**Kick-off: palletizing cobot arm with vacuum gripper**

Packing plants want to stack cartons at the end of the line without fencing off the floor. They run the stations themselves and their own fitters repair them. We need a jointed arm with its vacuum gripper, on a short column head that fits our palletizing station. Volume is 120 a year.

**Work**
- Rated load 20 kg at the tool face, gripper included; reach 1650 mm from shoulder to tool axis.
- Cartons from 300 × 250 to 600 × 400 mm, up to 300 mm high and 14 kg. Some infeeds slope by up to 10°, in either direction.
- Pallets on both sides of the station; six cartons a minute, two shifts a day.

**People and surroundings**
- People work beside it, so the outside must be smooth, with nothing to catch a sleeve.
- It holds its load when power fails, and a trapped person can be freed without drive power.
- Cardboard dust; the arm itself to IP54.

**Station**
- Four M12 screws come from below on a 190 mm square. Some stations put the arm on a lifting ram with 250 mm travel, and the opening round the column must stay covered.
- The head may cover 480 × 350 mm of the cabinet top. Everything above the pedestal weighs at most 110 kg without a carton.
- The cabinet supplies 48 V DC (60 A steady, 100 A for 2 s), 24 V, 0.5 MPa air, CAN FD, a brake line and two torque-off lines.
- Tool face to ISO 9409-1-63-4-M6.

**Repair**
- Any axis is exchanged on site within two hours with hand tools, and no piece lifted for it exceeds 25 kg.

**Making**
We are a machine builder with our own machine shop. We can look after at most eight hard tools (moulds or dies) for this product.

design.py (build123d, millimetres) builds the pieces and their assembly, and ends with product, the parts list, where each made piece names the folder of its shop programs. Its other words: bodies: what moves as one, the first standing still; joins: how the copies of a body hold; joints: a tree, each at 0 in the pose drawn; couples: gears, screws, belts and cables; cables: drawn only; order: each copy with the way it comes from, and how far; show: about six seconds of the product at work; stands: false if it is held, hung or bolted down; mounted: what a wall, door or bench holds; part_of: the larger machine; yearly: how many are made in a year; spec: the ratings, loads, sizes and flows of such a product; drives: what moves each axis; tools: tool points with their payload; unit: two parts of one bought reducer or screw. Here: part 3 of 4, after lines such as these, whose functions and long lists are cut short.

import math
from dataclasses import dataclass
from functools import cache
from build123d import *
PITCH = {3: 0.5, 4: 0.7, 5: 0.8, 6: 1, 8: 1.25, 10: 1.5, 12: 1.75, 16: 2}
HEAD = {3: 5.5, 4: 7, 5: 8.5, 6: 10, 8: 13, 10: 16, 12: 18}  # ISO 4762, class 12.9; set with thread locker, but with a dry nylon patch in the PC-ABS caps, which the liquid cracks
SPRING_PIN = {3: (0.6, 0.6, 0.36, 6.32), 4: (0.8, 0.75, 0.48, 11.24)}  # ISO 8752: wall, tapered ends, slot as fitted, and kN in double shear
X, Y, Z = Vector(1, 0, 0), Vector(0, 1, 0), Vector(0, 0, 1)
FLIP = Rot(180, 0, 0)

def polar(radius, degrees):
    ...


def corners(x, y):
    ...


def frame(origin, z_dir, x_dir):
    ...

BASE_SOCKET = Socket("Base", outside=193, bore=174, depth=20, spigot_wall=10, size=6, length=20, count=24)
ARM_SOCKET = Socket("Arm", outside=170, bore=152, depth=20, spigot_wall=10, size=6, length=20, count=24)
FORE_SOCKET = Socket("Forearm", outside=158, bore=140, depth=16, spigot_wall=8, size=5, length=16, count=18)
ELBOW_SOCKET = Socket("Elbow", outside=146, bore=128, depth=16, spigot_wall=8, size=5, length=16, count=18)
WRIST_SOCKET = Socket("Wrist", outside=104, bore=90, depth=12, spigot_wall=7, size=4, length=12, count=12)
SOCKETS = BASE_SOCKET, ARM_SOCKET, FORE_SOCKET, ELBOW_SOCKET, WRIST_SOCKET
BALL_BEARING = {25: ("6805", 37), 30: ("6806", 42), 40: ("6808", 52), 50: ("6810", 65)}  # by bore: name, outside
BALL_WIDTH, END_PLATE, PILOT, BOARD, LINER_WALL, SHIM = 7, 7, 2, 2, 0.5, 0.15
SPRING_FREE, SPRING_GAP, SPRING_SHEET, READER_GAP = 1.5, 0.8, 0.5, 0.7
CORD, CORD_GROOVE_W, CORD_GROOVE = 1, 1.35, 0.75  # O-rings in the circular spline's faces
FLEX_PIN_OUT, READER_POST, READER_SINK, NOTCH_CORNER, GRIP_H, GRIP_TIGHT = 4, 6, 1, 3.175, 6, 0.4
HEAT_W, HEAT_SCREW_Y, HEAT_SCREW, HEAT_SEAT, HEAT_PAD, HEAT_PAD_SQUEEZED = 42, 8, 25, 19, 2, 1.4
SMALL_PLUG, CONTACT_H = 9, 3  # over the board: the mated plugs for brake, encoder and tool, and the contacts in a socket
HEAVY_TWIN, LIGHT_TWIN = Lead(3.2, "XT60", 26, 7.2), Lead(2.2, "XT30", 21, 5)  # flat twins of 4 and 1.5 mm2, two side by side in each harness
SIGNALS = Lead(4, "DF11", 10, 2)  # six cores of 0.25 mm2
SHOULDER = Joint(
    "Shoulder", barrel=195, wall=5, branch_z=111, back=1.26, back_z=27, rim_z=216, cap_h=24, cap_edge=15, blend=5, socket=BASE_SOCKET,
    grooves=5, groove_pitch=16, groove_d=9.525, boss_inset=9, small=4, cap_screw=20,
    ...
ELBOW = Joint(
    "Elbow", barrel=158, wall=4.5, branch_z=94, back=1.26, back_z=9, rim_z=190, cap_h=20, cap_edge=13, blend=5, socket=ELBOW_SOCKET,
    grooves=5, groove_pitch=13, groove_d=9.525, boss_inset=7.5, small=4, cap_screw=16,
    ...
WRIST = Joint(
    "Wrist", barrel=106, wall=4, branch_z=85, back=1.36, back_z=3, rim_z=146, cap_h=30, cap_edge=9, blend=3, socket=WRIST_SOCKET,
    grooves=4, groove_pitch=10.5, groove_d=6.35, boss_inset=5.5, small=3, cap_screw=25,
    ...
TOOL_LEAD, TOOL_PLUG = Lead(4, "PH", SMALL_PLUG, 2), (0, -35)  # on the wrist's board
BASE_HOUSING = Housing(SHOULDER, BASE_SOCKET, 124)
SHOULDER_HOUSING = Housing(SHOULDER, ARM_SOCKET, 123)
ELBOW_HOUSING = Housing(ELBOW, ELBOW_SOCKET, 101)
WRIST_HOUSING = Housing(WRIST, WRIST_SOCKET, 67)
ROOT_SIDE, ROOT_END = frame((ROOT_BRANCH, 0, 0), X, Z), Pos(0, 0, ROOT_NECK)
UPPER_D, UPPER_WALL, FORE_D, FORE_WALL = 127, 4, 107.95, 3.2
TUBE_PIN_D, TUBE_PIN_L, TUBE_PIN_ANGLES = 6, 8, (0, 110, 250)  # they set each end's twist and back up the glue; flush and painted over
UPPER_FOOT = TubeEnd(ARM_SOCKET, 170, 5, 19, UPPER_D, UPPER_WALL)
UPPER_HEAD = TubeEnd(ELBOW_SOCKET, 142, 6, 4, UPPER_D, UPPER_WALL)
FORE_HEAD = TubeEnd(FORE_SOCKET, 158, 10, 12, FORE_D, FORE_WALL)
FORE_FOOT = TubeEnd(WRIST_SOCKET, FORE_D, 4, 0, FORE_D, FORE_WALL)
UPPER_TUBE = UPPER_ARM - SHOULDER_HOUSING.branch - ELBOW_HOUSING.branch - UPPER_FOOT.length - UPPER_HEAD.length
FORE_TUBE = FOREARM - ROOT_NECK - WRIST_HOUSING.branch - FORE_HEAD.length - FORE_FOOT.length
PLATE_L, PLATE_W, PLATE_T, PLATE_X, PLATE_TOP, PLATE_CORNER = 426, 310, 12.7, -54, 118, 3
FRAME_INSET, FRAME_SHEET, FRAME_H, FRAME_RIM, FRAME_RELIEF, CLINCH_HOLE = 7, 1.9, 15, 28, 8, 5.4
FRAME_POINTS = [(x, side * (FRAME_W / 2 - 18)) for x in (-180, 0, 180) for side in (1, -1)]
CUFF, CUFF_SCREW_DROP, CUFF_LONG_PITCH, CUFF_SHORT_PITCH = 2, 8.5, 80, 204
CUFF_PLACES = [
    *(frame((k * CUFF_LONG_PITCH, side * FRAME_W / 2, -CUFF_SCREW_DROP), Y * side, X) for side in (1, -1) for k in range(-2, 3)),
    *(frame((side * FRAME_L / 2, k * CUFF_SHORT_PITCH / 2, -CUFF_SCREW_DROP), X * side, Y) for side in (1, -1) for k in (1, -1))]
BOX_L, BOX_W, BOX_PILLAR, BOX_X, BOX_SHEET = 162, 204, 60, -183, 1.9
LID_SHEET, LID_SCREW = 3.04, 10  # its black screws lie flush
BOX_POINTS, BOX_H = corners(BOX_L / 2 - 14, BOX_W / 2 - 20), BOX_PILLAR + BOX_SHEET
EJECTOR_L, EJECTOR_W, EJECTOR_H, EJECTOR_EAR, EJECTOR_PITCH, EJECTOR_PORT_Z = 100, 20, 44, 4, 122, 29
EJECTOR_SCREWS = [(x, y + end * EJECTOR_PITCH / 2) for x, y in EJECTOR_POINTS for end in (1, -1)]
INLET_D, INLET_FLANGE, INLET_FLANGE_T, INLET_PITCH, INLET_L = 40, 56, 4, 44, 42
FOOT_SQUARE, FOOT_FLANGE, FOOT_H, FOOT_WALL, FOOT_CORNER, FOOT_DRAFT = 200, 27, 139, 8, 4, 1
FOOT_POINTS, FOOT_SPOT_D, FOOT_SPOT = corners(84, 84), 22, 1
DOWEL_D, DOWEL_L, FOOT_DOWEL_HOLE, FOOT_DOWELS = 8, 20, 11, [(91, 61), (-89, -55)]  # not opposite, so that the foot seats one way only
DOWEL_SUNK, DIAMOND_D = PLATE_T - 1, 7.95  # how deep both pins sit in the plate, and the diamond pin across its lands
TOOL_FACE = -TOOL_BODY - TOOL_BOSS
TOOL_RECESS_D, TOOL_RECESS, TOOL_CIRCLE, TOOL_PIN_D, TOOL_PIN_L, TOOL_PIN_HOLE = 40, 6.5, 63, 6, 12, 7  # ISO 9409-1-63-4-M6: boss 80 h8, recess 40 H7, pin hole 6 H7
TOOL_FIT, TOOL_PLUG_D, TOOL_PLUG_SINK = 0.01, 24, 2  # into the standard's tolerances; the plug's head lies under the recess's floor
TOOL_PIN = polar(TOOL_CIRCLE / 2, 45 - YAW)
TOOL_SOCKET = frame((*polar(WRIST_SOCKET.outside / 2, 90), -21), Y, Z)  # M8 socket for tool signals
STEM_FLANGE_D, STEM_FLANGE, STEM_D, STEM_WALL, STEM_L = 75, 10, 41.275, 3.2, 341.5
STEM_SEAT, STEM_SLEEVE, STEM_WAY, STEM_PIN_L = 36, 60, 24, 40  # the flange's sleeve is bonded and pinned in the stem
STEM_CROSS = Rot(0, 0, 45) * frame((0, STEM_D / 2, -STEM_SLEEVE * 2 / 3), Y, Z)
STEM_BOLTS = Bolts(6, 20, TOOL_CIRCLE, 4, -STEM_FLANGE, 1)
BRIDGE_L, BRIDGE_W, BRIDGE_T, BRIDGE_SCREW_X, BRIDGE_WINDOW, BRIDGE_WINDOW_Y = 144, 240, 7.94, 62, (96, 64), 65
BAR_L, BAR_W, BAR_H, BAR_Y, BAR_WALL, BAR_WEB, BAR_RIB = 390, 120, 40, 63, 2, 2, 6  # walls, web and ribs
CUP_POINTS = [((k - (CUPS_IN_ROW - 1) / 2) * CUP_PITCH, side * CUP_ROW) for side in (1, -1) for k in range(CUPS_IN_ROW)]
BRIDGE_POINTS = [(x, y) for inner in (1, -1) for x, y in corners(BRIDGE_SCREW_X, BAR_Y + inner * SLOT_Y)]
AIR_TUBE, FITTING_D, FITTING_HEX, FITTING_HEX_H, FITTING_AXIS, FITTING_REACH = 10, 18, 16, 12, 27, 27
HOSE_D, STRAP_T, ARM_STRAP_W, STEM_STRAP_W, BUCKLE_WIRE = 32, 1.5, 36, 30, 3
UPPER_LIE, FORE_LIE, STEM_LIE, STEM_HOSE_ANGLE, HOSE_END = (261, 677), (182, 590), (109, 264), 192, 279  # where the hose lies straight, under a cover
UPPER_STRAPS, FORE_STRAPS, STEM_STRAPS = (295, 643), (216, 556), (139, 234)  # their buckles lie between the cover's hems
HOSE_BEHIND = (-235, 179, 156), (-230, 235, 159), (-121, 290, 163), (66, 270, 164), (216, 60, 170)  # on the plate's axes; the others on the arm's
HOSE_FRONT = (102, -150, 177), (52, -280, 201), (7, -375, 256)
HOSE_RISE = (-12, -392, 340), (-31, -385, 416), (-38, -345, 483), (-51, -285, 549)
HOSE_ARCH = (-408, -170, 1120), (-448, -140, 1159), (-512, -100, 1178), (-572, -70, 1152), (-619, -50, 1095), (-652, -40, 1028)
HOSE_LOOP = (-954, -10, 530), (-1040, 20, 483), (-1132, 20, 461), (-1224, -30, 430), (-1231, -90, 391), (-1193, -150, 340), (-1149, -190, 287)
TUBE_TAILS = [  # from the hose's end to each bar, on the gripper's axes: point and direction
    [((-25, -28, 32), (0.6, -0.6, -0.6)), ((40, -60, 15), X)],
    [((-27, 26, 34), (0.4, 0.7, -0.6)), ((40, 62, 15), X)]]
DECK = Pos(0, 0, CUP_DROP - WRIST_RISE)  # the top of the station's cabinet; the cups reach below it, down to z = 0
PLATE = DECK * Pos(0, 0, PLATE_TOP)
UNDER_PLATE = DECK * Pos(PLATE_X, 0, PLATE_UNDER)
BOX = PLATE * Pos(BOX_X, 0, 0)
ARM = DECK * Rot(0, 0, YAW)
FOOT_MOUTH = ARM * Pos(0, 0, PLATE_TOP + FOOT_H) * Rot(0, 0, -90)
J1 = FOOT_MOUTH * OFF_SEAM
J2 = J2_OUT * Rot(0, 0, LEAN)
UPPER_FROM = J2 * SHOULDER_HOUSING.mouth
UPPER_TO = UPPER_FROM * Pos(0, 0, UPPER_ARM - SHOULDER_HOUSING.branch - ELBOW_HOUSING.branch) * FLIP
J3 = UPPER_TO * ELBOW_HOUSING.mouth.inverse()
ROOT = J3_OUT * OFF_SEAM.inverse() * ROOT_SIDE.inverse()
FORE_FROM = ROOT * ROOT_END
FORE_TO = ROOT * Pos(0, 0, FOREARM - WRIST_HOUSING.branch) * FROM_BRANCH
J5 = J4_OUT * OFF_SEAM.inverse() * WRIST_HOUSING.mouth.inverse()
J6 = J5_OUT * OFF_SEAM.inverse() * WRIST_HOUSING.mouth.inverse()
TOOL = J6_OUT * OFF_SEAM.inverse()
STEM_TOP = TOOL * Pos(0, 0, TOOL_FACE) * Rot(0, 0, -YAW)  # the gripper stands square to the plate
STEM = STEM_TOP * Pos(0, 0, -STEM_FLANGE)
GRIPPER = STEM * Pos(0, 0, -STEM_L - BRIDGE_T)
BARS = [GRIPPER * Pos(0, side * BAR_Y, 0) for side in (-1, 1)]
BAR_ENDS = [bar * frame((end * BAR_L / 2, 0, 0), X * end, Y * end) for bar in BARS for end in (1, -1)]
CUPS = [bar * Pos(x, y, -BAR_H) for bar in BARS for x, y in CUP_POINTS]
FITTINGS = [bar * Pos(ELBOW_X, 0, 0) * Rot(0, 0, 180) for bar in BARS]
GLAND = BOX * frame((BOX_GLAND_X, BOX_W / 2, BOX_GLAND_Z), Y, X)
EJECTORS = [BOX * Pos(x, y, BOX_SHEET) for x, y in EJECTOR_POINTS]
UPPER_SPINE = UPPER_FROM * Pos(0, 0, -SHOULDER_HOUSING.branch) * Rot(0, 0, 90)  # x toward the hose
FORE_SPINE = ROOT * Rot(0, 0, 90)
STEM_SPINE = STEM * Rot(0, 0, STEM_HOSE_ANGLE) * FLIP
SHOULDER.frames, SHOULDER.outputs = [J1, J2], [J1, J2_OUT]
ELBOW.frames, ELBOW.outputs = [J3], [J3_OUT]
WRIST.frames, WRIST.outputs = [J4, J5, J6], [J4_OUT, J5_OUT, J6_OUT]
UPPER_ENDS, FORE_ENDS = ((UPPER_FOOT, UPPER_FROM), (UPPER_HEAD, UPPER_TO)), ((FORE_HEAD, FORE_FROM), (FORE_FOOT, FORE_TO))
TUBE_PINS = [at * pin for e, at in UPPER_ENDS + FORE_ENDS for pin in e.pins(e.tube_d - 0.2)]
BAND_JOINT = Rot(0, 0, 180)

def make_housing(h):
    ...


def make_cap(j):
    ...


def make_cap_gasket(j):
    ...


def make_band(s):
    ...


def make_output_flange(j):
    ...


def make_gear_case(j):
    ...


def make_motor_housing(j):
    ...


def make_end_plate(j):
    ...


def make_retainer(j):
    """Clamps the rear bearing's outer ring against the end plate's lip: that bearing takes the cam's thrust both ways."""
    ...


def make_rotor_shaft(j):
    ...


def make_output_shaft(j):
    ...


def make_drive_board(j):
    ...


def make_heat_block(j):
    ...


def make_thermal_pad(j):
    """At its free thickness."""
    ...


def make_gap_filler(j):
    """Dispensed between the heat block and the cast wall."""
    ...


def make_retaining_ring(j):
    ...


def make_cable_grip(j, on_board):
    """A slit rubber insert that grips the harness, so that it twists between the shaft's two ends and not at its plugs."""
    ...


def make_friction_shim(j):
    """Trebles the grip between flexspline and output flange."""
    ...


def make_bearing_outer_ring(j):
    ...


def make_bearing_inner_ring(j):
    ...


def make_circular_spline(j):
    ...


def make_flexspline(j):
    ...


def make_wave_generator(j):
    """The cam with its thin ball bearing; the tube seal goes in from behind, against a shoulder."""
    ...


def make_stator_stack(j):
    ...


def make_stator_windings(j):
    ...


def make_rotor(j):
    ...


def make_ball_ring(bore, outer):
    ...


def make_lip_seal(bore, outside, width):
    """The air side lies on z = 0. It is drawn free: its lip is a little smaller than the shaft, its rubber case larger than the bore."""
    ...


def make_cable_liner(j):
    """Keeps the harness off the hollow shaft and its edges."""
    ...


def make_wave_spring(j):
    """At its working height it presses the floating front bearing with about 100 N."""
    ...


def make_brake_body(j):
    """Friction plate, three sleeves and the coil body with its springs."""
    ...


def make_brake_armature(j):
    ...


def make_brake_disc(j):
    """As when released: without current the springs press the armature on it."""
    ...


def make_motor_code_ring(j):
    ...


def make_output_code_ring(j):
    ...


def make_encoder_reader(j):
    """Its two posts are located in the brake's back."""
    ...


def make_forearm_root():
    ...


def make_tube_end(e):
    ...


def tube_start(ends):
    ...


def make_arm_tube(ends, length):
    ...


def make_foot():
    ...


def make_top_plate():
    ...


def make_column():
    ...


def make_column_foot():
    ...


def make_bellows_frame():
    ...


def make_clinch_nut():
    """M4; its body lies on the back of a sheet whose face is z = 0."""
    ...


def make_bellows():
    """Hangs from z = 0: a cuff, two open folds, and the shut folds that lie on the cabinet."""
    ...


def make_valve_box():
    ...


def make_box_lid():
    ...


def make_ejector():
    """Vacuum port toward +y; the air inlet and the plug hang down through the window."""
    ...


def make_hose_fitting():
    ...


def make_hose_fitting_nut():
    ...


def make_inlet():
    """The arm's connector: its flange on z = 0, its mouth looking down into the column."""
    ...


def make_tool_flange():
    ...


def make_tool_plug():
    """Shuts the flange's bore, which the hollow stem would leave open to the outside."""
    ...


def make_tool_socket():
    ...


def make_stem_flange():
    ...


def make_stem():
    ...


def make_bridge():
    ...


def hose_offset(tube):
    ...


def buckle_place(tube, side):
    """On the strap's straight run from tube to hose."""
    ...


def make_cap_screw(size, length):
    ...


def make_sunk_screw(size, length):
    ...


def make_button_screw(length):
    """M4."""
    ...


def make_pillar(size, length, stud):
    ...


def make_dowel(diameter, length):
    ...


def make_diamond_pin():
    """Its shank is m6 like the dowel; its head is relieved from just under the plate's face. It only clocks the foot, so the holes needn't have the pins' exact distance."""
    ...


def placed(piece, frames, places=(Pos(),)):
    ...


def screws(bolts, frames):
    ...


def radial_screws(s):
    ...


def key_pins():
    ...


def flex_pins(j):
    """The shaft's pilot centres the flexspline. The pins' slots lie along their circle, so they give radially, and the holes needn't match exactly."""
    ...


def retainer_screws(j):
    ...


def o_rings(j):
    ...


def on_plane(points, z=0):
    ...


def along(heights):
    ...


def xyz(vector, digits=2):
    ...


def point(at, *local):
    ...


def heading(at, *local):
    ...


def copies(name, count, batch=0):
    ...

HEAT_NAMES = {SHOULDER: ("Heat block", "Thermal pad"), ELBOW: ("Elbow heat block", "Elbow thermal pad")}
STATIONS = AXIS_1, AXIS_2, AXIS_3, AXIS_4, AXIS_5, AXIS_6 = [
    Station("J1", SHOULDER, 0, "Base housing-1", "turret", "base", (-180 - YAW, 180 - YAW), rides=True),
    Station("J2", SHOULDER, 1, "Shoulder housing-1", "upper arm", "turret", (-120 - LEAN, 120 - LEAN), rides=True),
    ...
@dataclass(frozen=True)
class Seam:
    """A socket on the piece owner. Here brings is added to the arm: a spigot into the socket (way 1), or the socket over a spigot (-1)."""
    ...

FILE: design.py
SEAMS = [
    Seam(BASE_SOCKET, FOOT_MOUTH, "Foot-1", "base", "@J1 joint", 1),
    Seam(BASE_SOCKET, J1 * BASE_HOUSING.mouth, "Base housing-1", "turret", "@J2 joint", 1),
    Seam(ARM_SOCKET, UPPER_FROM, "Shoulder housing-1", "upper arm", "@upper link", 1),
    Seam(ELBOW_SOCKET, UPPER_TO, "Elbow housing-1", "upper arm", "@J3 joint", -1),
    Seam(ELBOW_SOCKET, ROOT * ROOT_SIDE, "Forearm root-1", "forearm", "@keyed Forearm root-1", -1),
    Seam(FORE_SOCKET, FORE_FROM, "Forearm root-1", "forearm", "@fore link", 1),
    Seam(WRIST_SOCKET, FORE_TO, "Wrist housing-1", "forearm", "@J4 joint", -1),
    Seam(WRIST_SOCKET, J5 * WRIST_HOUSING.mouth, "Wrist housing-2", "first wrist", "@J5 joint", -1),
    Seam(WRIST_SOCKET, J6 * WRIST_HOUSING.mouth, "Wrist housing-3", "second wrist", "@J6 joint", -1),
    Seam(WRIST_SOCKET, TOOL, "Tool flange-1", "tool", "@flange", -1)]
HEAT_SCREWS = [a.at * at for a in STATIONS for at in on_plane(a.joint.heat_points, a.joint.plate_top + HEAT_SEAT)]
MOUTHS = {s: [seam.mouth for seam in SEAMS if seam.socket == s] for s in SOCKETS}
UPPER_LINK = ["Upper arm foot-1", "Upper arm tube-1", "Upper arm head-1"]
FORE_LINK = ["Forearm head-1", "Forearm tube-1", "Forearm foot-1"]
LINK_PINS = [copies("Tube pin", len(TUBE_PINS) // 2, k) for k in (0, 1)]
STEM_PARTS = ["Stem flange-1", "Stem pin-1", "Stem-1", "Bridge-1"]
BAR_NAMES = ["Gauge bar-1", "Plain bar-1"]
FITTING_PARTS = "Air fitting stud", "Air fitting body", "Air fitting collar"
GAUGE_PARTS = ["Gauge stem-1", "Gauge case-1", "Gauge window-1"]
STRAPS = [
    ("Upper arm", "Upper arm tube-1", "upper arm", UPPER_SPINE * buckle_place(UPPER_D, 1)),
    ("Forearm", "Forearm tube-1", "forearm", FORE_SPINE * buckle_place(FORE_D, 1)),
    ("Stem", "Stem-1", "tool", STEM_SPINE * buckle_place(STEM_D, -1))]


def link_bodies():
    bodies = {
        "base": ["Column foot-1"], "turret": [], "upper arm": [*UPPER_LINK, *LINK_PINS[0]], "forearm": ["Forearm root-1", *FORE_LINK, *LINK_PINS[1]],
        "first wrist": [], "second wrist": [],
        "tool": ["Tool flange-1", "Tool socket-1", "Tool plug-1", "Tool dowel-1", *STEM_PARTS, *BAR_NAMES, *GAUGE_PARTS, *copies("Stem screw", STEM_BOLTS.count), "Gripper hood-1"]}
    for names, count in ((("Bridge screw", "Slot nut"), len(BRIDGE_POINTS)), (("Bar gasket", "Bar end plate"), len(BAR_ENDS)), (("Bar end screw",), 2 * len(BAR_ENDS)),
                         (("Cup fitting", "Suction cup"), len(CUPS)), ((*FITTING_PARTS, "Port plug"), len(BARS))):
        bodies["tool"] += [copy for name in names for copy in copies(name, count)]
    for a in STATIONS:
        bodies[a.case_link] += a.case_parts
        bodies[a.output_link] += a.output_parts
        bodies[f"{a.name} rotor"] = a.rotor_parts
    for seam in SEAMS:
        bodies[seam.link] += [*seam.screws, seam.pin, seam.band]
    for name, _, link, _ in STRAPS:
        bodies[link] += copies(f"{name} strap", 2) + copies(f"{name} buckle", 2) + [f"{name} cover-1"]
    return bodies


def hinges(a):
    line = {"type": "hinge", "at": point(a.at, 0, 0, 0), "axis": heading(a.at, 0, 0, a.sense)}
    on, moves = (a.output_link, a.case_link) if a.rides else (a.case_link, a.output_link)
    return [{"name": a.name, "on": on, "moves": moves, "range": list(a.travel), **line},
            {"name": f"{a.name} motor", "on": a.case_link, "moves": f"{a.name} rotor", **line}]


def joint_joins(a):
    """Beside its lip seals and O-rings, the grease room has flange sealant on the output bearing's back and on both faces of the flexspline's boss"""
    joins = [[*a.parts(first, second), how] for first, second, how in (
        ("stator", "motor housing", "glue"), ("rotor", "rotor shaft", "glue"), ("shaft seal", "motor housing", "press"), ("tube seal", "wave generator", "press"),
        ("front inner ring", "rotor shaft", "press"), ("rear inner ring", "rotor shaft", "press"),
        ("board cable grip", "drive board", "press"), ("output cable grip", "output flange", "press"),
        ("cable liner", "output shaft", "glue"), ("motor code ring", "rotor shaft", "glue"), ("output code ring", "output shaft", "glue"))]
    joins += [[pin, part, "press"] for pin in a.many("flexspline pin", 2) for part in a.parts("output shaft", "flexspline")]
    joins += [[*soft, *a.heat_parts[0], "glue"] for soft in a.heat_parts[2:]]
    return [*joins, [*a.parts("output seal"), a.housing, "press"]]


# ---------------------------------------------------------------- the list of pieces

WHITE, BLACK, ANODISED = "white paint", "black paint", "aluminium"
A356, A5052, A6061, A6063, A7075 = (f"aluminium {grade}" for grade in ("A356", "5052-H32", "6061-T6", "6063-T6", "7075-T6"))
S235, DC01, CRMO = "mild steel S235", "steel DC01", "alloy steel 42CrMo4"


def made(material, finish, *names, **more):
    return {name: {"folder": name.lower().replace(" ", "_"), "material": material, "finish": finish, **more} for name in names}


def bought(name, material, finish, grams, **more):
    return {"bought": name, "material": material, "finish": finish, "grams": grams, **more}


def cap_screw(size, length):
    return {"bought": f"ISO4762 M{size}x{length}"}


def spring_pin(diameter, length):
    name = f"slotted spring pin ISO 8752 {diameter} x {length}, heavy duty, {SPRING_PIN[diameter][-1]} kN"
    return bought(name, "spring steel", "oiled spring steel", round(0.00367 * diameter**2 * length, 2))


def threads(size, points, start, end, male=False, pitch=None):
    return [{"male": male, "d": size, "pitch": pitch or PITCH[size], "from": xyz((x, y, start)), "to": xyz((x, y, end))} for x, y in points]


def stud(size, end, pitch):
    return threads(size, [(0, 0)], 0, end, male=True, pitch=pitch)


def pillar(size, length, stud_length):
    return bought(f"male-female hexagon standoff M{size} x {length:g} + {stud_length}", "steel", "zinc steel", round(0.0062 * HEAD[size] ** 2 * length, 1),
                  threads=stud(size, -stud_length, PITCH[size]) + threads(size, [(0, 0)], length, length - 10))


def brake_pieces(name, j, torque):
    brake, g = f"spring-applied hollow-shaft brake {torque} N m, 48 V {j.brake_watts} W, {j.brake_d} x {j.brake_h}", j.grams
    return {
        f"{name} brake body": bought(brake, "mild steel", "zinc steel", g["brake"], threads=threads(3, j.reader_bolts.points, j.brake_top - READER_SINK, j.brake_top - 7)),
        f"{name} brake armature": bought(brake, "mild steel", "grey steel", g["armature"]),
        f"{name} brake disc": bought(brake, "steel hub, disc with linings", "black linings", g["disc"])}


def heat_pieces(j):
    block, pad = HEAT_NAMES[j]
    return {**made(A6063, "aluminium", block),
            pad: bought(f"insulating gap pad 5 W/mK, {HEAT_W} x {j.heat_in - j.heat_step_x:g} x {HEAT_PAD}, adhesive on one side", "silicone rubber", "grey rubber", 6),
            f"{j.name} gap filler": bought("two-part thermal gap filler 3.5 W/mK, dispensed", "silicone rubber", "grey rubber", 15)}


def joint_pieces(j):
    g = j.grams
    reducer = f"strain wave reducer, high-torque cup component set {j.gear}, {j.ratio} to 1, large bore"
    motor = f"frameless torque motor {j.stator} x {j.stack}, bore {j.rotor_bore}, {j.torque} N m, 48 V 3000 rpm"
    roller = f"bolted crossed roller bearing {j.bearing_id} x {j.bearing_od} x {j.bearing_w}"
    encoder = f"dual absolute magnetic ring encoder {j.code_d}, 20 bit, 5 V"
    seal = lambda bore, outside, width: bought(f"rotary shaft seal {bore} x {outside} x {width}", "rubber NBR", "black rubber", round(0.001 * (outside**2 - bore**2) * width, 1))
    pieces = {
        "output seal": seal(j.collar, j.bearing_od, j.seal_w),
        "shaft seal": seal(j.front, BALL_BEARING[j.front][1], j.shaft_seal_w),
        "tube seal": seal(j.tube, j.wave_bore, j.tube_seal_w),
        "friction shim": bought(f"diamond friction shim for reducer size {j.gear}", "steel", "nickel", round(0.0006 * j.boss**2, 1)),
        "roller outer ring": bought(roller, "bearing steel", "ground steel", g["outer"]),
        "roller inner ring": bought(roller, "bearing steel", "ground steel", g["inner"], threads=threads(j.flange_bolts.size, j.flange_bolts.points, j.bearing_z, j.case_z)),
        "circular spline": bought(reducer, "ductile iron", "grey steel", g["spline"]),
        "flexspline": bought(reducer, "alloy steel", "bright steel", g["flexspline"]),
        "wave generator": bought(reducer, "bearing steel", "bright steel", g["wave"]),
        "stator": bought(motor, "laminated silicon steel", "steel", g["stack"]),
        "windings": bought(motor, "copper, potted", "copper", g["windings"]),
        "rotor": bought(motor, "steel ring with neodymium magnets", "nickel", g["rotor"]),
        "wave spring": bought(f"wave spring washer for bearing {BALL_BEARING[j.front][0]}, {j.waves} waves, free height {SPRING_FREE}", "spring steel", "blackened steel", 1.5, flexible=True),
        "retaining ring": bought(f"spiral retaining ring for a {j.rear} mm shaft", "spring steel", "blackened steel", round(0.06 * j.rear, 1), flexible=True),
        "retainer screw": {"bought": f"ISO10642 M{j.retainer_bolts.size}x{j.retainer_bolts.length}"},
        "flexspline pin": spring_pin(*j.flex_pin),
        "O-ring": bought(f"O-ring {j.pilot} x {CORD}", "rubber NBR", "black rubber", round(0.003 * j.pilot, 1)),
        "board cable grip": bought(f"slit multi-cable insert {j.board_bore} x {GRIP_H}, four ways", "rubber NBR", "black rubber", round(0.005 * j.board_bore**2, 1)),
        "output cable grip": bought(f"slit multi-cable insert {j.boss_bore} x {GRIP_H}, three ways", "rubber NBR", "black rubber", round(0.005 * j.boss_bore**2, 1)),
        "motor code ring": bought(encoder, "stainless steel with magnetic rubber", "dark grey steel", round(0.5 * j.code_d)),
        "output code ring": bought(encoder, "stainless steel with magnetic rubber", "dark grey steel", round(0.2 * j.code_d)),
        "encoder reader": bought(encoder, "FR4", "green", round(0.3 * j.code_d)),
        "cable liner": bought(f"nylon tube {j.tube_bore:g} x {LINER_WALL}", "PA6", "white plastic", round(0.0018 * j.tube_bore * (j.reader_top - j.boss_z))),
        "pillar": pillar(j.small, j.pillar, j.pillar_bolts.length),
        "cap screw": {**cap_screw(j.small, j.cap_screw), "finish": "blackened steel"}}
    for end, bore in (("front", j.front), ("rear", j.rear)):
        number, outside = BALL_BEARING[bore]
        for ring, share in (("outer", 0.65), ("inner", 0.35)):
            pieces[f"{end} {ring} ring"] = bought(f"ball bearing {number}-2RS, {bore} x {outside} x {BALL_WIDTH}", "bearing steel", "ground steel", round(share * 0.031 * (outside**2 - bore**2), 1))
    pieces |= {f"{name} screw": cap_screw(bolts.size, bolts.length) for name, bolts in j.bolt_sets.items()}
    name = lambda *parts: [f"{j.name} {part}" for part in parts]
    return {
        **{f"{j.name} {part}": entry for part, entry in pieces.items()}, **brake_pieces(j.name, j, j.brake_torque), **(heat_pieces(j) if j.heavy else {}),
        **made(S235, "blackened steel", *name("bearing retainer")),
        **made(A7075, "grey aluminium", *name("output flange")), **made(A7075, "aluminium", *name("gear case")), **made(A6061, "aluminium", *name("motor housing", "end plate")),
        **made(CRMO, "steel", *name("rotor shaft", "output shaft")), **made("FR4", "green", *name("drive board")),
        **made("PC-ABS V0", "white plastic", *name("cap")), **made("foam", "light grey rubber", *name("cap gasket"))}


def seam_pieces(s):
    return {f"{s.name} seam screw": {"bought": f"ISO10642 M{s.size}x{s.length}"}, **made(A5052, WHITE, f"{s.name} seam band", flexible=True)}


def strap_pieces(name, width, length):
    strap = f"webbing cinch strap {width} x {length} with loop buckle"
    return {f"{name} strap": bought(strap, "fabric", "black fabric", round(0.001 * width * length), flexible=True),
            f"{name} buckle": bought(strap, "steel", "nickel", 7)}


# ---------------------------------------------------------------- order of assembly


def put(names, at, way, travel):
    """From that way, in the coordinates of at."""
    return {"put": [names] if isinstance(names, str) else names, "from": heading(at, *Vector(way)), "travel": travel}


def group(name, first, *steps):
    return {"group": name, "steps": [{"put": [first]}, *steps]}

def joint_steps(a):
    """Motor and gear are built apart. The cup, pinned to its shaft, goes round into the circular spline; the cam goes in last, turned by the free rotor.
    That cartridge slides into the housing, and the pins lead shim and output flange onto the screws' holes. Caps come last of all."""
    j, (first_ring, second_ring) = a.joint, a.many("O-ring", 2)
    front, back = (lambda names, travel=60: put(names, a.at, -Z, travel)), (lambda names, travel=60: put(names, a.at, Z, travel))
    heat = [back(names, 110) for names in a.heat_parts[:3]] + [{"put": names, "in_place": "poured"} for names in a.heat_parts[3:]]
    return [
        group(f"{a.name} rotor", *a.parts("rotor shaft"), back(a.parts("rotor"), 90), front(a.parts("front outer ring", "front inner ring"))),
        group(f"{a.name} cam", *a.parts("wave generator"), back(a.parts("tube seal"))),
        group(f"{a.name} motor", *a.parts("motor housing"), back(a.parts("stator", "windings")), front(a.parts("shaft seal")), back(a.parts("wave spring"), 80),
              back(f"@{a.name} rotor", 100), back(a.parts("end plate")), back(a.screws("plate")), back(a.parts("rear outer ring", "rear inner ring")),
              {"put": a.parts("retaining ring"), "in_place": "wound"}, back(a.parts("bearing retainer")), back(a.screws("retainer")),
              front(f"@{a.name} cam"), front(a.screws("cam"))),
        group(f"{a.name} cup", *a.parts("output shaft"), front(a.parts("flexspline"), 80), front(a.many("flexspline pin", 2))),
        group(f"{a.name} drive", *a.parts("circular spline"), front(first_ring), back(second_ring), front(a.parts("gear case")), front(f"@{a.name} cup", j.rim_z),
              back(f"@{a.name} motor", j.rim_z), front(a.screws("spline"), 80)),
        group(f"{a.name} joint", f"@keyed {a.housing}", front(f"@{a.name} drive", j.rim_z), front(a.parts("friction shim")), front(a.parts("roller outer ring", "roller inner ring")),
              front(a.screws("bearing"), 80), front(a.parts("output seal")), front(a.parts("output flange")), front(a.screws("flange", "flexspline"), 90),
              front(a.parts("cable liner"), j.rim_z), front(a.parts("output cable grip")),
              back(a.brake, 80), back(a.screws("brake")), back(a.many("pillar", j.pillar_bolts.count), 80),
              back(a.parts("motor code ring")), back(a.parts("output code ring")), back(a.parts("encoder reader")), back(a.screws("reader")),
              *heat, back(a.parts("drive board")), back(a.screws("board")), back(a.parts("board cable grip")))]


def seam_steps(seam):
    screws = [put(screw, seam.mouth * at, Z, 30) for screw, at in zip(seam.screws, seam.socket.places)]
    return [put(seam.brings, seam.mouth, Z * seam.way, 60), *screws]


def keyed_sockets():
    """Each piece that has sockets gets their key pins first."""
    owners = dict.fromkeys(seam.owner for seam in SEAMS)
    return [group(f"keyed {owner}", owner, *(put(seam.pin, seam.mouth * seam.socket.key, Z, 20) for seam in SEAMS if seam.owner == owner)) for owner in owners]


def base_steps():
    down, up = (lambda names, travel=60: put(names, PLATE, Z, travel)), (lambda names, travel=60: put(names, PLATE, -Z, travel))
    return [
        group("frame", "Bellows frame-1", *(put(f"Cuff nut-{k + 1}", UNDER_PLATE * at, -Z, 10) for k, at in enumerate(CUFF_PLACES))),
        group("bellows", "Bellows-1", down("@frame"), *(put(f"Cuff screw-{k + 1}", UNDER_PLATE * at, Z, 20) for k, at in enumerate(CUFF_PLACES))),
        {"put": ["Column foot-1"]}, down("Column-1"), down("Top plate-1"), up("@bellows", 130), up(copies("Frame screw", len(FRAME_POINTS)), 130),
        down("Arm connector-1"), down(copies("Connector screw", 4)), down(["Foot dowel-1", "Foot diamond pin-1"]), down("@keyed Foot-1"), down(copies("Foot screw", 4)),
        down("Valve box-1"), put("Hose fitting-1", GLAND, Z, 30), put("Hose fitting nut-1", GLAND, -Z, 15), down(copies("Ejector", 2), 90),
        down(copies("Ejector screw", len(EJECTOR_SCREWS)), 80), down(copies("Box pillar", 4), 80), down("Box lid-1"), down(copies("Lid screw", 4))]


def gripper_steps():
    down, up = (lambda names: put(names, GRIPPER, Z, 60)), (lambda names: put(names, GRIPPER, -Z, 60))
    steps = []
    for b, bar in enumerate(BAR_NAMES):
        inside = [put(f"Slot nut-{k + 1}", GRIPPER, X * math.copysign(1, x), BAR_L / 2) for k, (x, y) in enumerate(BRIDGE_POINTS) if (y > 0) == bool(b)]
        for k in (2 * b, 2 * b + 1):
            inside += [put(names, BAR_ENDS[k], Z, 30) for names in (f"Bar gasket-{k + 1}", f"Bar end plate-{k + 1}", copies("Bar end screw", 2, k))]
        inside += [up([fitting, cup]) for fitting, cup in zip(*(copies(name, len(CUP_POINTS), b) for name in ("Cup fitting", "Suction cup")))]
        inside += [down([f"{name}-{b + 1}" for name in FITTING_PARTS]), down(f"Port plug-{b + 1}"), *([] if b else [down(GAUGE_PARTS)])]
        steps.append(group(f"bar {b + 1}", bar, *inside))
    return [*steps, group("gripper", "Bridge-1", down("Stem-1"), put("Stem flange-1", GRIPPER, Z, STEM_SLEEVE + 10), put("Stem pin-1", STEM * STEM_CROSS, Z, 50),
                          down("Tool dowel-1"), up("@bar 1"), up("@bar 2"), down(copies("Bridge screw", len(BRIDGE_POINTS))))]


def order():
    """Each finished lead is drawn through its shaft, plug first, and plugged in before its seam is closed; cables are no steps"""
    steps = keyed_sockets() + [step for a in STATIONS for step in joint_steps(a)] + gripper_steps()
    pins = dict(zip(sum(LINK_PINS, []), TUBE_PINS))
    for name, (first, tube, last), at, names in zip(("upper link", "fore link"), (UPPER_LINK, FORE_LINK), (UPPER_FROM, FORE_FROM), LINK_PINS):
        steps.append(group(name, first, put(tube, at, Z, 60), put(last, at, Z, 60), *(put(pin, pins[pin], Z, 20) for pin in names)))
    steps += [group("flange", "@keyed Tool flange-1", put("Tool socket-1", TOOL * TOOL_SOCKET, Z, 20), put("Tool plug-1", TOOL, -Z, 20)), *base_steps()]
    steps += [*(step for seam in SEAMS for step in seam_steps(seam)), put("@gripper", TOOL, -Z, 30)]
    steps += [{"put": [f"Stem screw-{k + 1}"], "path": [[0, 0, -40], xyz(Vector(p) * 3)]} for k, p in enumerate(STEM_BOLTS.points)]
    steps += [{"put": [seam.band], "in_place": "opened"} for seam in SEAMS]
    for a in STATIONS:
        steps += [put(names, a.at, Z, 50) for names in (a.parts("cap gasket"), a.parts("cap"), a.screws("cap"))]
    for name, _, _, buckle in STRAPS:  # a strap comes with its buckle, and is laid round and cinched
        steps += [{"put": [strap], "in_place": "tied"} for strap in copies(f"{name} strap", 2)] + [put(copies(f"{name} buckle", 2), buckle, Z, 20)]
    steps += [{"put": [cover], "in_place": "opened"} for cover in (*(f"{name} cover-1" for name, *_ in STRAPS), "Gripper hood-1")]
    return steps


# ---------------------------------------------------------------- cables and hoses

BRAKE_LEAD, ENCODER_RIBBON = 2.5, 0.5


def via(body, at, *stops):
    """Points and directions in the coordinates of at."""
    return [[body, point(at, *Vector(p)), heading(at, *Vector(way).normalized())] for p, way in stops]


def backwards(route):
    return [[body, p, xyz(-Vector(way), 5)] for body, p, way in reversed(route)]


def arch(start, end, z, d):
    """Up from one point at the height z, across, and down to another, in bends of three diameters."""
    start, end = Vector(*start, z), Vector(*end, z)
    across, bend = (end - start).normalized(), min(3 * d, (end - start).length / 2)
    level = [start + (across + Z) * bend, end + (Z - across) * bend]
    return (start, Z), *((p, across) for p in level[:1 + ((level[1] - level[0]).length > 1)]), (end, -Z)


def from_socket(j, plug, end, height, d):
    """Up from a socket's contacts, through its mated plug, across and down."""
    return ((*plug, j.board_top + CONTACT_H), Z), *arch(plug, end, j.board_top + height, d)


def to_socket(j, start, plug, height, d):
    return *arch(start, plug, j.board_top + height, d), ((*plug, j.board_top + CONTACT_H), -Z)


def down_the_shaft(a, k, lead, plug=None):
    """Lead k, from its plug on the board through both grips and the hollow output shaft."""
    j, way = a.joint, a.joint.ways[k]
    return via(a.case_link, a.at, *from_socket(j, plug or j.axis_plugs[k], way, lead.plug_h, lead.d), ((*way, j.board_z - 2), -Z)) + via(
        a.output_link, a.at, ((*way, j.boss_z - 6), -Z), ((*way, j.boss_z - 8 - GRIP_H), -Z))


def into_the_branch(a, k, lead):
    """Lead k, from its plug on the board, down beside the motor and over its flange into the branch."""
    j, bend = a.joint, 3 * lead.d
    x, y, z = (j.can + SIGNALS.d) / 2 + 1.5, (k - 1) * (SIGNALS.d + 2), max(j.branch_z, j.motor_z + j.can_base)
    return via(a.case_link, a.at, *from_socket(j, j.branch_plugs[k], (x, y), lead.plug_h, lead.d), ((x, y, z + bend), -Z), ((x + bend, y, z), X))


def harness(k):
    """Lead k of each stretch: the first twin, the signals, or the second twin."""
    heavy, light = (SIGNALS, SIGNALS) if k == 1 else (HEAVY_TWIN, LIGHT_TWIN)
    aside = (k - 1) * (SIGNALS.d + 2)
    slack = lambda body, at, length: via(body, at, ((aside, 0, 60), Z), ((aside, 30, length / 2), Z), ((aside, 0, length - 60), Z))
    root = via("forearm", ROOT, ((50, aside, 0), -X), ((0, aside, 50), Z))
    return [
        (heavy, down_the_shaft(AXIS_1, k, heavy) + via("base", PLATE, ((*SHOULDER.ways[k], 14), -Z))),
        (heavy, into_the_branch(AXIS_1, k, heavy) + backwards(down_the_shaft(AXIS_2, k, heavy))),
        (heavy, into_the_branch(AXIS_2, k, heavy) + slack("upper arm", UPPER_FROM, UPPER_TUBE) + backwards(into_the_branch(AXIS_3, k, heavy))),
        (light, down_the_shaft(AXIS_3, k, light) + root + slack("forearm", FORE_FROM, FORE_TUBE) + backwards(into_the_branch(AXIS_4, k, light))),
        (light, down_the_shaft(AXIS_4, k, light) + backwards(into_the_branch(AXIS_5, k, light))),
        (light, down_the_shaft(AXIS_5, k, light) + backwards(into_the_branch(AXIS_6, k, light)))]


def harnesses():
    """Highly flexible leads that twist in the shafts. Their plugs pass the liners one after another: XT60 (16 x 8) in 23, XT30 (10 x 5) in 15.5 and 12, DF11 (8 x 5) in all."""
    tool = via("tool", TOOL * TOOL_SOCKET, ((0, 0, 12 - WRIST_SOCKET.outside / 2), Z), ((0, 0, -12), Z))
    routes = [*(route for k in range(3) for route in harness(k)), (TOOL_LEAD, down_the_shaft(AXIS_6, 1, TOOL_LEAD, TOOL_PLUG) + tool)]
    return [{"d": lead.d, "finish": "grey rubber", "through": route} for lead, route in routes]


def joint_leads(a):
    """The three phases slant up through the end plate's notch; they and the brake's lead go round the board's tongue to their sockets,
    and the encoder's ribbon up through the cable grip."""
    j, phase = a.joint, a.joint.phase
    away, out = Vector(polar(1, j.notch_angle)), Vector(j.brake_rise).normalized()
    slant, coil, turn = Z + away * 0.7, j.brake_top - 5, 3 * BRAKE_LEAD
    start = away * (j.stator / 2 - j.rim - 1) + Z * (j.stack_top + j.winding)
    routes = [(phase.d, "orange", [*((start + Z.cross(away) * k * phase.d + slant * rise, slant) for rise in (0, END_PLATE + 3.5)), ((*rise_at, j.board_top), Z),
                                   *to_socket(j, rise_at, (j.motor_plug[0], -2 * k * phase.pitch), phase.plug_h, phase.d)]) for k, rise_at in zip((-1, 0, 1), j.motor_rises)]
    routes += [
        (BRAKE_LEAD, "red", [(out * j.brake_d / 2 + Z * coil, out), (Vector(*j.brake_rise, coil) - out * turn, out), ((*j.brake_rise, coil + turn), Z),
                             *to_socket(j, j.brake_rise, j.brake_plug, SMALL_PLUG, BRAKE_LEAD)]),
        (ENCODER_RIBBON, "white", [((j.ribbon_x, 0, j.reader_top), Z), *to_socket(j, (j.ribbon_x, 0), j.encoder_plug, SMALL_PLUG, 3 * ENCODER_RIBBON)])]
    return [{"d": d, "finish": f"{colour} plastic", "through": via(a.case_link, a.at, *stops)} for d, colour, stops in routes]


def hose_route():
    """From the valve box behind the foot, up in front of the shoulder, along both tubes and round the wrist to the stem."""
    free = lambda body, at, *points: [[body, point(at, *p), None] for p in points]
    lying = lambda body, spine, tube, heights: via(body, spine, *(((hose_offset(tube), 0, z), Z) for z in heights))
    route = [
        *via("base", GLAND, ((0, 0, 6), Z), ((0, 0, 40), Z)), *free("base", DECK, *HOSE_BEHIND), *free("turret", ARM, *HOSE_FRONT), *free("upper arm", ARM, *HOSE_RISE),
        *lying("upper arm", UPPER_SPINE, UPPER_D, UPPER_LIE), *free("upper arm", ARM, *HOSE_ARCH[:3]), *free("forearm", ARM, *HOSE_ARCH[3:]),
        *lying("forearm", FORE_SPINE, FORE_D, FORE_LIE), *free("first wrist", ARM, *HOSE_LOOP[:2]), *free("second wrist", ARM, *HOSE_LOOP[2:]),
        *lying("tool", STEM_SPINE, STEM_D, (STEM_LIE[0], STEM_STRAPS[1], HOSE_END))]
    for before, stop, after in zip(route, route[1:], route[2:]):
        stop[2] = stop[2] or xyz(((Vector(after[1]) - Vector(stop[1])).normalized() + (Vector(stop[1]) - Vector(before[1])).normalized()).normalized(), 5)
    return route


def air_lines():
    """The hose, and in it one vacuum tube from each ejector to its bar."""
    hose = hose_route()
    lines = [{"d": HOSE_D, "finish": "black rubber", "through": hose}]
    for side, ejector, fitting, tail in zip((-1, 1), EJECTORS, FITTINGS, TUBE_TAILS):
        across, inside = X * side, []
        for body, p, way in hose:
            across = (across - Vector(way) * across.dot(Vector(way))).normalized()
            inside.append([body, xyz(Vector(p) + across * (AIR_TUBE / 2 + 0.5)), way])
        start = via("base", ejector, ((0, EJECTOR_L / 2 - 10, EJECTOR_PORT_Z), Y), ((0, EJECTOR_L / 2 + 10, EJECTOR_PORT_Z), Y))
        end = via("tool", GRIPPER, *tail) + via("tool", fitting, ((FITTING_REACH + 15, 0, FITTING_AXIS), -X), ((8, 0, FITTING_AXIS), -X))
        lines.append({"d": AIR_TUBE, "finish": "#eceadb plastic", "through": start + inside + end})
    return lines


if __name__ == "__main__":
    assembly = Compound(children=[
        DECK * make_column_foot(),  # Column foot-1
        DECK * Pos(0, 0, PLATE_T) * make_column(),  # Column-1
        PLATE * make_top_plate(),  # Top plate-1
        UNDER_PLATE * FLIP * make_bellows_frame(),  # Bellows frame-1
        *placed(make_cap_screw(4, 10), [UNDER_PLATE * FLIP], on_plane(FRAME_POINTS, FRAME_SHEET)),  # Frame screw
        *placed(make_clinch_nut(), [UNDER_PLATE], CUFF_PLACES),  # Cuff nut
        UNDER_PLATE * make_bellows(),  # Bellows-1
        *placed(make_button_screw(6), [UNDER_PLATE], [at * Pos(0, 0, CUFF) for at in CUFF_PLACES]),  # Cuff screw
        PLATE * make_inlet(),  # Arm connector-1
        *placed(make_cap_screw(4, 12), [PLATE], on_plane(corners(INLET_PITCH / 2, INLET_PITCH / 2), INLET_FLANGE_T)),  # Connector screw
        BOX * make_valve_box(),  # Valve box-1
        *placed(make_pillar(4, BOX_PILLAR, 10), [BOX], on_plane(BOX_POINTS, BOX_SHEET)),  # Box pillar
        *placed(make_ejector(), EJECTORS),  # Ejector
        *placed(make_cap_screw(4, 16), [BOX], on_plane(EJECTOR_SCREWS, BOX_SHEET + EJECTOR_EAR)),  # Ejector screw
        GLAND * make_hose_fitting(),  # Hose fitting-1
        GLAND * Pos(0, 0, -BOX_SHEET) * make_hose_fitting_nut(),  # Hose fitting nut-1
        BOX * Pos(0, 0, BOX_H + LID_SHEET) * make_box_lid(),  # Box lid-1
        *placed(make_sunk_screw(4, LID_SCREW), [BOX], on_plane(BOX_POINTS, BOX_H + LID_SHEET)),  # Lid screw
        PLATE * Pos(*FOOT_DOWELS[0], -DOWEL_SUNK) * make_dowel(DOWEL_D, DOWEL_L),  # Foot dowel-1
        PLATE * frame((*FOOT_DOWELS[1], -DOWEL_SUNK), Z, FOOT_DOWELS[0]) * make_diamond_pin(),  # Foot diamond pin-1
        PLATE * make_foot(),  # Foot-1
        *placed(make_cap_screw(12, 40), [PLATE], on_plane(FOOT_POINTS, FOOT_FLANGE - FOOT_SPOT)),  # Foot screw
        J1 * make_housing(BASE_HOUSING),  # Base housing-1
        J2 * make_housing(SHOULDER_HOUSING),  # Shoulder housing-1
        J3 * make_housing(ELBOW_HOUSING),  # Elbow housing-1
        *placed(make_housing(WRIST_HOUSING), WRIST.frames),  # Wrist housing
        UPPER_FROM * make_tube_end(UPPER_FOOT),  # Upper arm foot-1
        tube_start(UPPER_ENDS) * make_arm_tube(UPPER_ENDS, UPPER_TUBE),  # Upper arm tube-1
        UPPER_TO * make_tube_end(UPPER_HEAD),  # Upper arm head-1
        ROOT * make_forearm_root(),  # Forearm root-1
        FORE_FROM * make_tube_end(FORE_HEAD),  # Forearm head-1
        tube_start(FORE_ENDS) * make_arm_tube(FORE_ENDS, FORE_TUBE),  # Forearm tube-1
        FORE_TO * make_tube_end(FORE_FOOT),  # Forearm foot-1
        *placed(make_dowel(TUBE_PIN_D, TUBE_PIN_L), TUBE_PINS, along([-TUBE_PIN_L])),  # Tube pin
        *key_pins(),  # Key pin
        *radial_screws(BASE_SOCKET),  # Base seam screw
        *placed(make_band(BASE_SOCKET), MOUTHS[BASE_SOCKET], [BAND_JOINT]),  # Base seam band
        *radial_screws(ARM_SOCKET),  # Arm seam screw
        *placed(make_band(ARM_SOCKET), MOUTHS[ARM_SOCKET], [BAND_JOINT]),  # Arm seam band
        *radial_screws(FORE_SOCKET),  # Forearm seam screw
        *placed(make_band(FORE_SOCKET), MOUTHS[FORE_SOCKET], [BAND_JOINT]),  # Forearm seam band
        *radial_screws(ELBOW_SOCKET),  # Elbow seam screw
        *placed(make_band(ELBOW_SOCKET), MOUTHS[ELBOW_SOCKET], [BAND_JOINT]),  # Elbow seam band
        *radial_screws(WRIST_SOCKET),  # Wrist seam screw
        *placed(make_band(WRIST_SOCKET), MOUTHS[WRIST_SOCKET], [BAND_JOINT]),  # Wrist seam band
        *placed(make_output_flange(SHOULDER), SHOULDER.outputs),  # Shoulder output flange
        *screws(SHOULDER.flange_bolts, SHOULDER.outputs),  # Shoulder flange screw
        *screws(SHOULDER.flex_bolts, SHOULDER.outputs),  # Shoulder flexspline screw
        *placed(make_lip_seal(SHOULDER.collar, SHOULDER.bearing_od, SHOULDER.seal_w), SHOULDER.frames, along([SHOULDER.seal_z])),  # Shoulder output seal
        *placed(make_bearing_outer_ring(SHOULDER), SHOULDER.frames),  # Shoulder roller outer ring
        *placed(make_bearing_inner_ring(SHOULDER), SHOULDER.outputs),  # Shoulder roller inner ring
        *screws(SHOULDER.bearing_bolts, SHOULDER.frames),  # Shoulder bearing screw
        *placed(make_gear_case(SHOULDER), SHOULDER.frames),  # Shoulder gear case
        *placed(make_circular_spline(SHOULDER), SHOULDER.frames),  # Shoulder circular spline
        *o_rings(SHOULDER),  # Shoulder O-ring
        *screws(SHOULDER.spline_bolts, SHOULDER.frames),  # Shoulder spline screw
        *placed(make_flexspline(SHOULDER), SHOULDER.outputs),  # Shoulder flexspline
        *placed(make_output_shaft(SHOULDER), SHOULDER.outputs),  # Shoulder output shaft
        *flex_pins(SHOULDER),  # Shoulder flexspline pin
        *placed(make_cable_liner(SHOULDER), SHOULDER.outputs),  # Shoulder cable liner
        *placed(make_cable_grip(SHOULDER, on_board=False), SHOULDER.outputs),  # Shoulder output cable grip
        *placed(make_cable_grip(SHOULDER, on_board=True), SHOULDER.frames),  # Shoulder board cable grip
        *placed(make_wave_generator(SHOULDER), SHOULDER.frames),  # Shoulder wave generator
        *screws(SHOULDER.wave_bolts, SHOULDER.frames),  # Shoulder cam screw
        *placed(make_lip_seal(SHOULDER.tube, SHOULDER.wave_bore, SHOULDER.tube_seal_w), SHOULDER.frames, [Pos(0, 0, SHOULDER.tube_seal_z) * FLIP]),  # Shoulder tube seal
        *placed(make_friction_shim(SHOULDER), SHOULDER.outputs),  # Shoulder friction shim
        *placed(make_motor_housing(SHOULDER), SHOULDER.frames),  # Shoulder motor housing
        *placed(make_lip_seal(SHOULDER.front, BALL_BEARING[SHOULDER.front][1], SHOULDER.shaft_seal_w), SHOULDER.frames, [Pos(0, 0, SHOULDER.web_z) * FLIP]),  # Shoulder shaft seal
        *placed(make_stator_stack(SHOULDER), SHOULDER.frames),  # Shoulder stator
        *placed(make_stator_windings(SHOULDER), SHOULDER.frames),  # Shoulder windings
        *placed(make_rotor(SHOULDER), SHOULDER.frames),  # Shoulder rotor
        *placed(make_rotor_shaft(SHOULDER), SHOULDER.frames),  # Shoulder rotor shaft
        *placed(make_ball_ring(SHOULDER.front, outer=True), SHOULDER.frames, along([SHOULDER.front_z])),  # Shoulder front outer ring
        *placed(make_ball_ring(SHOULDER.front, outer=False), SHOULDER.frames, along([SHOULDER.front_z])),  # Shoulder front inner ring
        *placed(make_ball_ring(SHOULDER.rear, outer=True), SHOULDER.frames, along([SHOULDER.rear_z])),  # Shoulder rear outer ring
        *placed(make_ball_ring(SHOULDER.rear, outer=False), SHOULDER.frames, along([SHOULDER.rear_z])),  # Shoulder rear inner ring
        *placed(make_wave_spring(SHOULDER), SHOULDER.frames, along([SHOULDER.spring_z])),  # Shoulder wave spring
        *placed(make_retaining_ring(SHOULDER), SHOULDER.frames),  # Shoulder retaining ring
        *placed(make_retainer(SHOULDER), SHOULDER.frames, along([SHOULDER.retainer_z])),  # Shoulder bearing retainer
        *retainer_screws(SHOULDER),  # Shoulder retainer screw
        *placed(make_end_plate(SHOULDER), SHOULDER.frames),  # Shoulder end plate
        *screws(SHOULDER.plate_bolts, SHOULDER.frames),  # Shoulder plate screw
        J1 * make_brake_body(SHOULDER),  # Base brake body-1
        J2 * make_brake_body(SHOULDER),  # Shoulder brake body-1
        J1 * make_brake_armature(SHOULDER),  # Base brake armature-1
        J2 * make_brake_armature(SHOULDER),  # Shoulder brake armature-1
        J1 * make_brake_disc(SHOULDER),  # Base brake disc-1
        J2 * make_brake_disc(SHOULDER),  # Shoulder brake disc-1
        *screws(SHOULDER.brake_bolts, SHOULDER.frames),  # Shoulder brake screw
        *placed(make_motor_code_ring(SHOULDER), SHOULDER.frames),  # Shoulder motor code ring
        *placed(make_output_code_ring(SHOULDER), SHOULDER.outputs),  # Shoulder output code ring
        *placed(make_encoder_reader(SHOULDER), SHOULDER.frames),  # Shoulder encoder reader
        *screws(SHOULDER.reader_bolts, SHOULDER.frames),  # Shoulder reader screw
        *placed(make_pillar(SHOULDER.small, SHOULDER.pillar, SHOULDER.pillar_bolts.length), SHOULDER.frames, SHOULDER.pillar_bolts.places),  # Shoulder pillar
        *placed(make_drive_board(SHOULDER), SHOULDER.frames, along([SHOULDER.board_z])),  # Shoulder drive board
        *screws(SHOULDER.board_bolts, SHOULDER.frames),  # Shoulder board screw
        *placed(make_cap_gasket(SHOULDER), SHOULDER.frames, along([SHOULDER.rim_z])),  # Shoulder cap gasket
        *placed(make_cap(SHOULDER), SHOULDER.frames, along([SHOULDER.cap_z])),  # Shoulder cap
        *placed(make_cap_screw(SHOULDER.small, SHOULDER.cap_screw), SHOULDER.frames, SHOULDER.cap_places),  # Shoulder cap screw
        *placed(make_output_flange(ELBOW), ELBOW.outputs),  # Elbow output flange
        *screws(ELBOW.flange_bolts, ELBOW.outputs),  # Elbow flange screw
        *screws(ELBOW.flex_bolts, ELBOW.outputs),  # Elbow flexspline screw
        *placed(make_lip_seal(ELBOW.collar, ELBOW.bearing_od, ELBOW.seal_w), ELBOW.frames, along([ELBOW.seal_z])),  # Elbow output seal
        *placed(make_bearing_outer_ring(ELBOW), ELBOW.frames),  # Elbow roller outer ring
        *placed(make_bearing_inner_ring(ELBOW), ELBOW.outputs),  # Elbow roller inner ring
        *screws(ELBOW.bearing_bolts, ELBOW.frames),  # Elbow bearing screw
        *placed(make_gear_case(ELBOW), ELBOW.frames),  # Elbow gear case
        *placed(make_circular_spline(ELBOW), ELBOW.frames),  # Elbow circular spline
        *o_rings(ELBOW),  # Elbow O-ring
        *screws(ELBOW.spline_bolts, ELBOW.frames),  # Elbow spline screw
        *placed(make_flexspline(ELBOW), ELBOW.outputs),  # Elbow flexspline
        *placed(make_output_shaft(ELBOW), ELBOW.outputs),  # Elbow output shaft
        *flex_pins(ELBOW),  # Elbow flexspline pin
        *placed(make_cable_liner(ELBOW), ELBOW.outputs),  # Elbow cable liner
        *placed(make_cable_grip(ELBOW, on_board=False), ELBOW.outputs),  # Elbow output cable grip
        *placed(make_cable_grip(ELBOW, on_board=True), ELBOW.frames),  # Elbow board cable grip
        *placed(make_wave_generator(ELBOW), ELBOW.frames),  # Elbow wave generator
        *screws(ELBOW.wave_bolts, ELBOW.frames),  # Elbow cam screw
        *placed(make_lip_seal(ELBOW.tube, ELBOW.wave_bore, ELBOW.tube_seal_w), ELBOW.frames, [Pos(0, 0, ELBOW.tube_seal_z) * FLIP]),  # Elbow tube seal
        *placed(make_friction_shim(ELBOW), ELBOW.outputs),  # Elbow friction shim
        *placed(make_motor_housing(ELBOW), ELBOW.frames),  # Elbow motor housing
        *placed(make_lip_seal(ELBOW.front, BALL_BEARING[ELBOW.front][1], ELBOW.shaft_seal_w), ELBOW.frames, [Pos(0, 0, ELBOW.web_z) * FLIP]),  # Elbow shaft seal
        *placed(make_stator_stack(ELBOW), ELBOW.frames),  # Elbow stator
        *placed(make_stator_windings(ELBOW), ELBOW.frames),  # Elbow windings
        *placed(make_rotor(ELBOW), ELBOW.frames),  # Elbow rotor
        *placed(make_rotor_shaft(ELBOW), ELBOW.frames),  # Elbow rotor shaft
        *placed(make_ball_ring(ELBOW.front, outer=True), ELBOW.frames, along([ELBOW.front_z])),  # Elbow front outer ring
        *placed(make_ball_ring(ELBOW.front, outer=False), ELBOW.frames, along([ELBOW.front_z])),  # Elbow front inner ring
        *placed(make_ball_ring(ELBOW.rear, outer=True), ELBOW.frames, along([ELBOW.rear_z])),  # Elbow rear outer ring
        *placed(make_ball_ring(ELBOW.rear, outer=False), ELBOW.frames, along([ELBOW.rear_z])),  # Elbow rear inner ring
        *placed(make_wave_spring(ELBOW), ELBOW.frames, along([ELBOW.spring_z])),  # Elbow wave spring
        *placed(make_retaining_ring(ELBOW), ELBOW.frames),  # Elbow retaining ring
        *placed(make_retainer(ELBOW), ELBOW.frames, along([ELBOW.retainer_z])),  # Elbow bearing retainer
        *retainer_screws(ELBOW),  # Elbow retainer screw
        *placed(make_end_plate(ELBOW), ELBOW.frames),  # Elbow end plate
        *screws(ELBOW.plate_bolts, ELBOW.frames),  # Elbow plate screw
        *placed(make_brake_body(ELBOW), ELBOW.frames),  # Elbow brake body
        *placed(make_brake_armature(ELBOW), ELBOW.frames),  # Elbow brake armature
        *placed(make_brake_disc(ELBOW), ELBOW.frames),  # Elbow brake disc
        *screws(ELBOW.brake_bolts, ELBOW.frames),  # Elbow brake screw
        *placed(make_motor_code_ring(ELBOW), ELBOW.frames),  # Elbow motor code ring
        *placed(make_output_code_ring(ELBOW), ELBOW.outputs),  # Elbow output code ring
        *placed(make_encoder_reader(ELBOW), ELBOW.frames),  # Elbow encoder reader
        *screws(ELBOW.reader_bolts, ELBOW.frames),  # Elbow reader screw
        *placed(make_pillar(ELBOW.small, ELBOW.pillar, ELBOW.pillar_bolts.length), ELBOW.frames, ELBOW.pillar_bolts.places),  # Elbow pillar
        *placed(make_drive_board(ELBOW), ELBOW.frames, along([ELBOW.board_z])),  # Elbow drive board
        *screws(ELBOW.board_bolts, ELBOW.frames),  # Elbow board screw
        *placed(make_cap_gasket(ELBOW), ELBOW.frames, along([ELBOW.rim_z])),  # Elbow cap gasket
        *placed(make_cap(ELBOW), ELBOW.frames, along([ELBOW.cap_z])),  # Elbow cap
        *placed(make_cap_screw(ELBOW.small, ELBOW.cap_screw), ELBOW.frames, ELBOW.cap_places),  # Elbow cap screw
        *placed(make_output_flange(WRIST), WRIST.outputs),  # Wrist output flange
        *screws(WRIST.flange_bolts, WRIST.outputs),  # Wrist flange screw
        *screws(WRIST.flex_bolts, WRIST.outputs),  # Wrist flexspline screw
        *placed(make_lip_seal(WRIST.collar, WRIST.bearing_od, WRIST.seal_w), WRIST.frames, along([WRIST.seal_z])),  # Wrist output seal
        *placed(make_bearing_outer_ring(WRIST), WRIST.frames),  # Wrist roller outer ring
        *placed(make_bearing_inner_ring(WRIST), WRIST.outputs),  # Wrist roller inner ring
        *screws(WRIST.bearing_bolts, WRIST.frames),  # Wrist bearing screw
        *placed(make_gear_case(WRIST), WRIST.frames),  # Wrist gear case

        *placed(make_circular_spline(WRIST), WRIST.frames),  # Wrist circular spline
        *o_rings(WRIST),  # Wrist O-ring
        *screws(WRIST.spline_bolts, WRIST.frames),  # Wrist spline screw
        *placed(make_flexspline(WRIST), WRIST.outputs),  # Wrist flexspline
        *placed(make_output_shaft(WRIST), WRIST.outputs),  # Wrist output shaft
        *flex_pins(WRIST),  # Wrist flexspline pin
        *placed(make_cable_liner(WRIST), WRIST.outputs),  # Wrist cable liner
        *placed(make_cable_grip(WRIST, on_board=False), WRIST.outputs),  # Wrist output cable grip
        *placed(make_cable_grip(WRIST, on_board=True), WRIST.frames),  # Wrist board cable grip
        *placed(make_wave_generator(WRIST), WRIST.frames),  # Wrist wave generator
        *screws(WRIST.wave_bolts, WRIST.frames),  # Wrist cam screw
        *placed(make_lip_seal(WRIST.tube, WRIST.wave_bore, WRIST.tube_seal_w), WRIST.frames, [Pos(0, 0, WRIST.tube_seal_z) * FLIP]),  # Wrist tube seal
        *placed(make_friction_shim(WRIST), WRIST.outputs),  # Wrist friction shim
        *placed(make_motor_housing(WRIST), WRIST.frames),  # Wrist motor housing
        *placed(make_lip_seal(WRIST.front, BALL_BEARING[WRIST.front][1], WRIST.shaft_seal_w), WRIST.frames, [Pos(0, 0, WRIST.web_z) * FLIP]),  # Wrist shaft seal
        *placed(make_stator_stack(WRIST), WRIST.frames),  # Wrist stator
        *placed(make_stator_windings(WRIST), WRIST.frames),  # Wrist windings
        *placed(make_rotor(WRIST), WRIST.frames),  # Wrist rotor
        *placed(make_rotor_shaft(WRIST), WRIST.frames),  # Wrist rotor shaft
        *placed(make_ball_ring(WRIST.front, outer=True), WRIST.frames, along([WRIST.front_z])),  # Wrist front outer ring
        *placed(make_ball_ring(WRIST.front, outer=False), WRIST.frames, along([WRIST.front_z])),  # Wrist front inner ring
        *placed(make_ball_ring(WRIST.rear, outer=True), WRIST.frames, along([WRIST.rear_z])),  # Wrist rear outer ring
        *placed(make_ball_ring(WRIST.rear, outer=False), WRIST.frames, along([WRIST.rear_z])),  # Wrist rear inner ring
        *placed(make_wave_spring(WRIST), WRIST.frames, along([WRIST.spring_z])),  # Wrist wave spring
        *placed(make_retaining_ring(WRIST), WRIST.frames),  # Wrist retaining ring
        *placed(make_retainer(WRIST), WRIST.frames, along([WRIST.retainer_z])),  # Wrist bearing retainer
        *retainer_screws(WRIST),  # Wrist retainer screw
        *placed(make_end_plate(WRIST), WRIST.frames),  # Wrist end plate
        *screws(WRIST.plate_bolts, WRIST.frames),  # Wrist plate screw
        *placed(make_brake_body(WRIST), WRIST.frames),  # Wrist brake body
        *placed(make_brake_armature(WRIST), WRIST.frames),  # Wrist brake armature
        *placed(make_brake_disc(WRIST), WRIST.frames),  # Wrist brake disc
        *screws(WRIST.brake_bolts, WRIST.frames),  # Wrist brake screw
        *placed(make_motor_code_ring(WRIST), WRIST.frames),  # Wrist motor code ring
        *placed(make_output_code_ring(WRIST), WRIST.outputs),  # Wrist output code ring
        *placed(make_encoder_reader(WRIST), WRIST.frames),  # Wrist encoder reader
        *screws(WRIST.reader_bolts, WRIST.frames),  # Wrist reader screw
        *placed(make_pillar(WRIST.small, WRIST.pillar, WRIST.pillar_bolts.length), WRIST.frames, WRIST.pillar_bolts.places),  # Wrist pillar
        *placed(make_drive_board(WRIST), WRIST.frames, along([WRIST.board_z])),  # Wrist drive board
        *screws(WRIST.board_bolts, WRIST.frames),  # Wrist board screw
        *placed(make_cap_gasket(WRIST), WRIST.frames, along([WRIST.rim_z])),  # Wrist cap gasket
        *placed(make_cap(WRIST), WRIST.frames, along([WRIST.cap_z])),  # Wrist cap
        *placed(make_cap_screw(WRIST.small, WRIST.cap_screw), WRIST.frames, WRIST.cap_places),  # Wrist cap screw
        *placed(make_heat_block(SHOULDER), SHOULDER.frames),  # Heat block
        *placed(make_heat_block(ELBOW), ELBOW.frames),  # Elbow heat block
        *placed(make_cap_screw(4, HEAT_SCREW), HEAT_SCREWS),  # Heat block screw
        *placed(make_thermal_pad(SHOULDER), SHOULDER.frames),  # Thermal pad
        *placed(make_thermal_pad(ELBOW), ELBOW.frames),  # Elbow thermal pad
        *placed(make_gap_filler(SHOULDER), SHOULDER.frames),  # Shoulder gap filler
        *placed(make_gap_filler(ELBOW), ELBOW.frames),  # Elbow gap filler
        TOOL * make_tool_flange(),  # Tool flange-1
        TOOL * TOOL_SOCKET * make_tool_socket(),  # Tool socket-1
        TOOL * Pos(0, 0, TOOL_FACE + TOOL_RECESS + TOOL_PLUG_SINK) * make_tool_plug(),  # Tool plug-1
        TOOL * Pos(*TOOL_PIN, TOOL_FACE - TOOL_PIN_L / 2) * make_dowel(TOOL_PIN_D, TOOL_PIN_L),  # Tool dowel-1
        STEM_TOP * make_stem_flange(),  # Stem flange-1
        *screws(STEM_BOLTS, [STEM_TOP]),  # Stem screw
        STEM * FLIP * make_stem(),  # Stem-1
        STEM * STEM_CROSS * Pos(0, 0, -(STEM_D + STEM_PIN_L) / 2) * make_dowel(TUBE_PIN_D, STEM_PIN_L),  # Stem pin-1
        GRIPPER * make_bridge(),  # Bridge-1
        *placed(make_cap_screw(5, 14), [GRIPPER], on_plane(BRIDGE_POINTS, BRIDGE_T)),  # Bridge screw
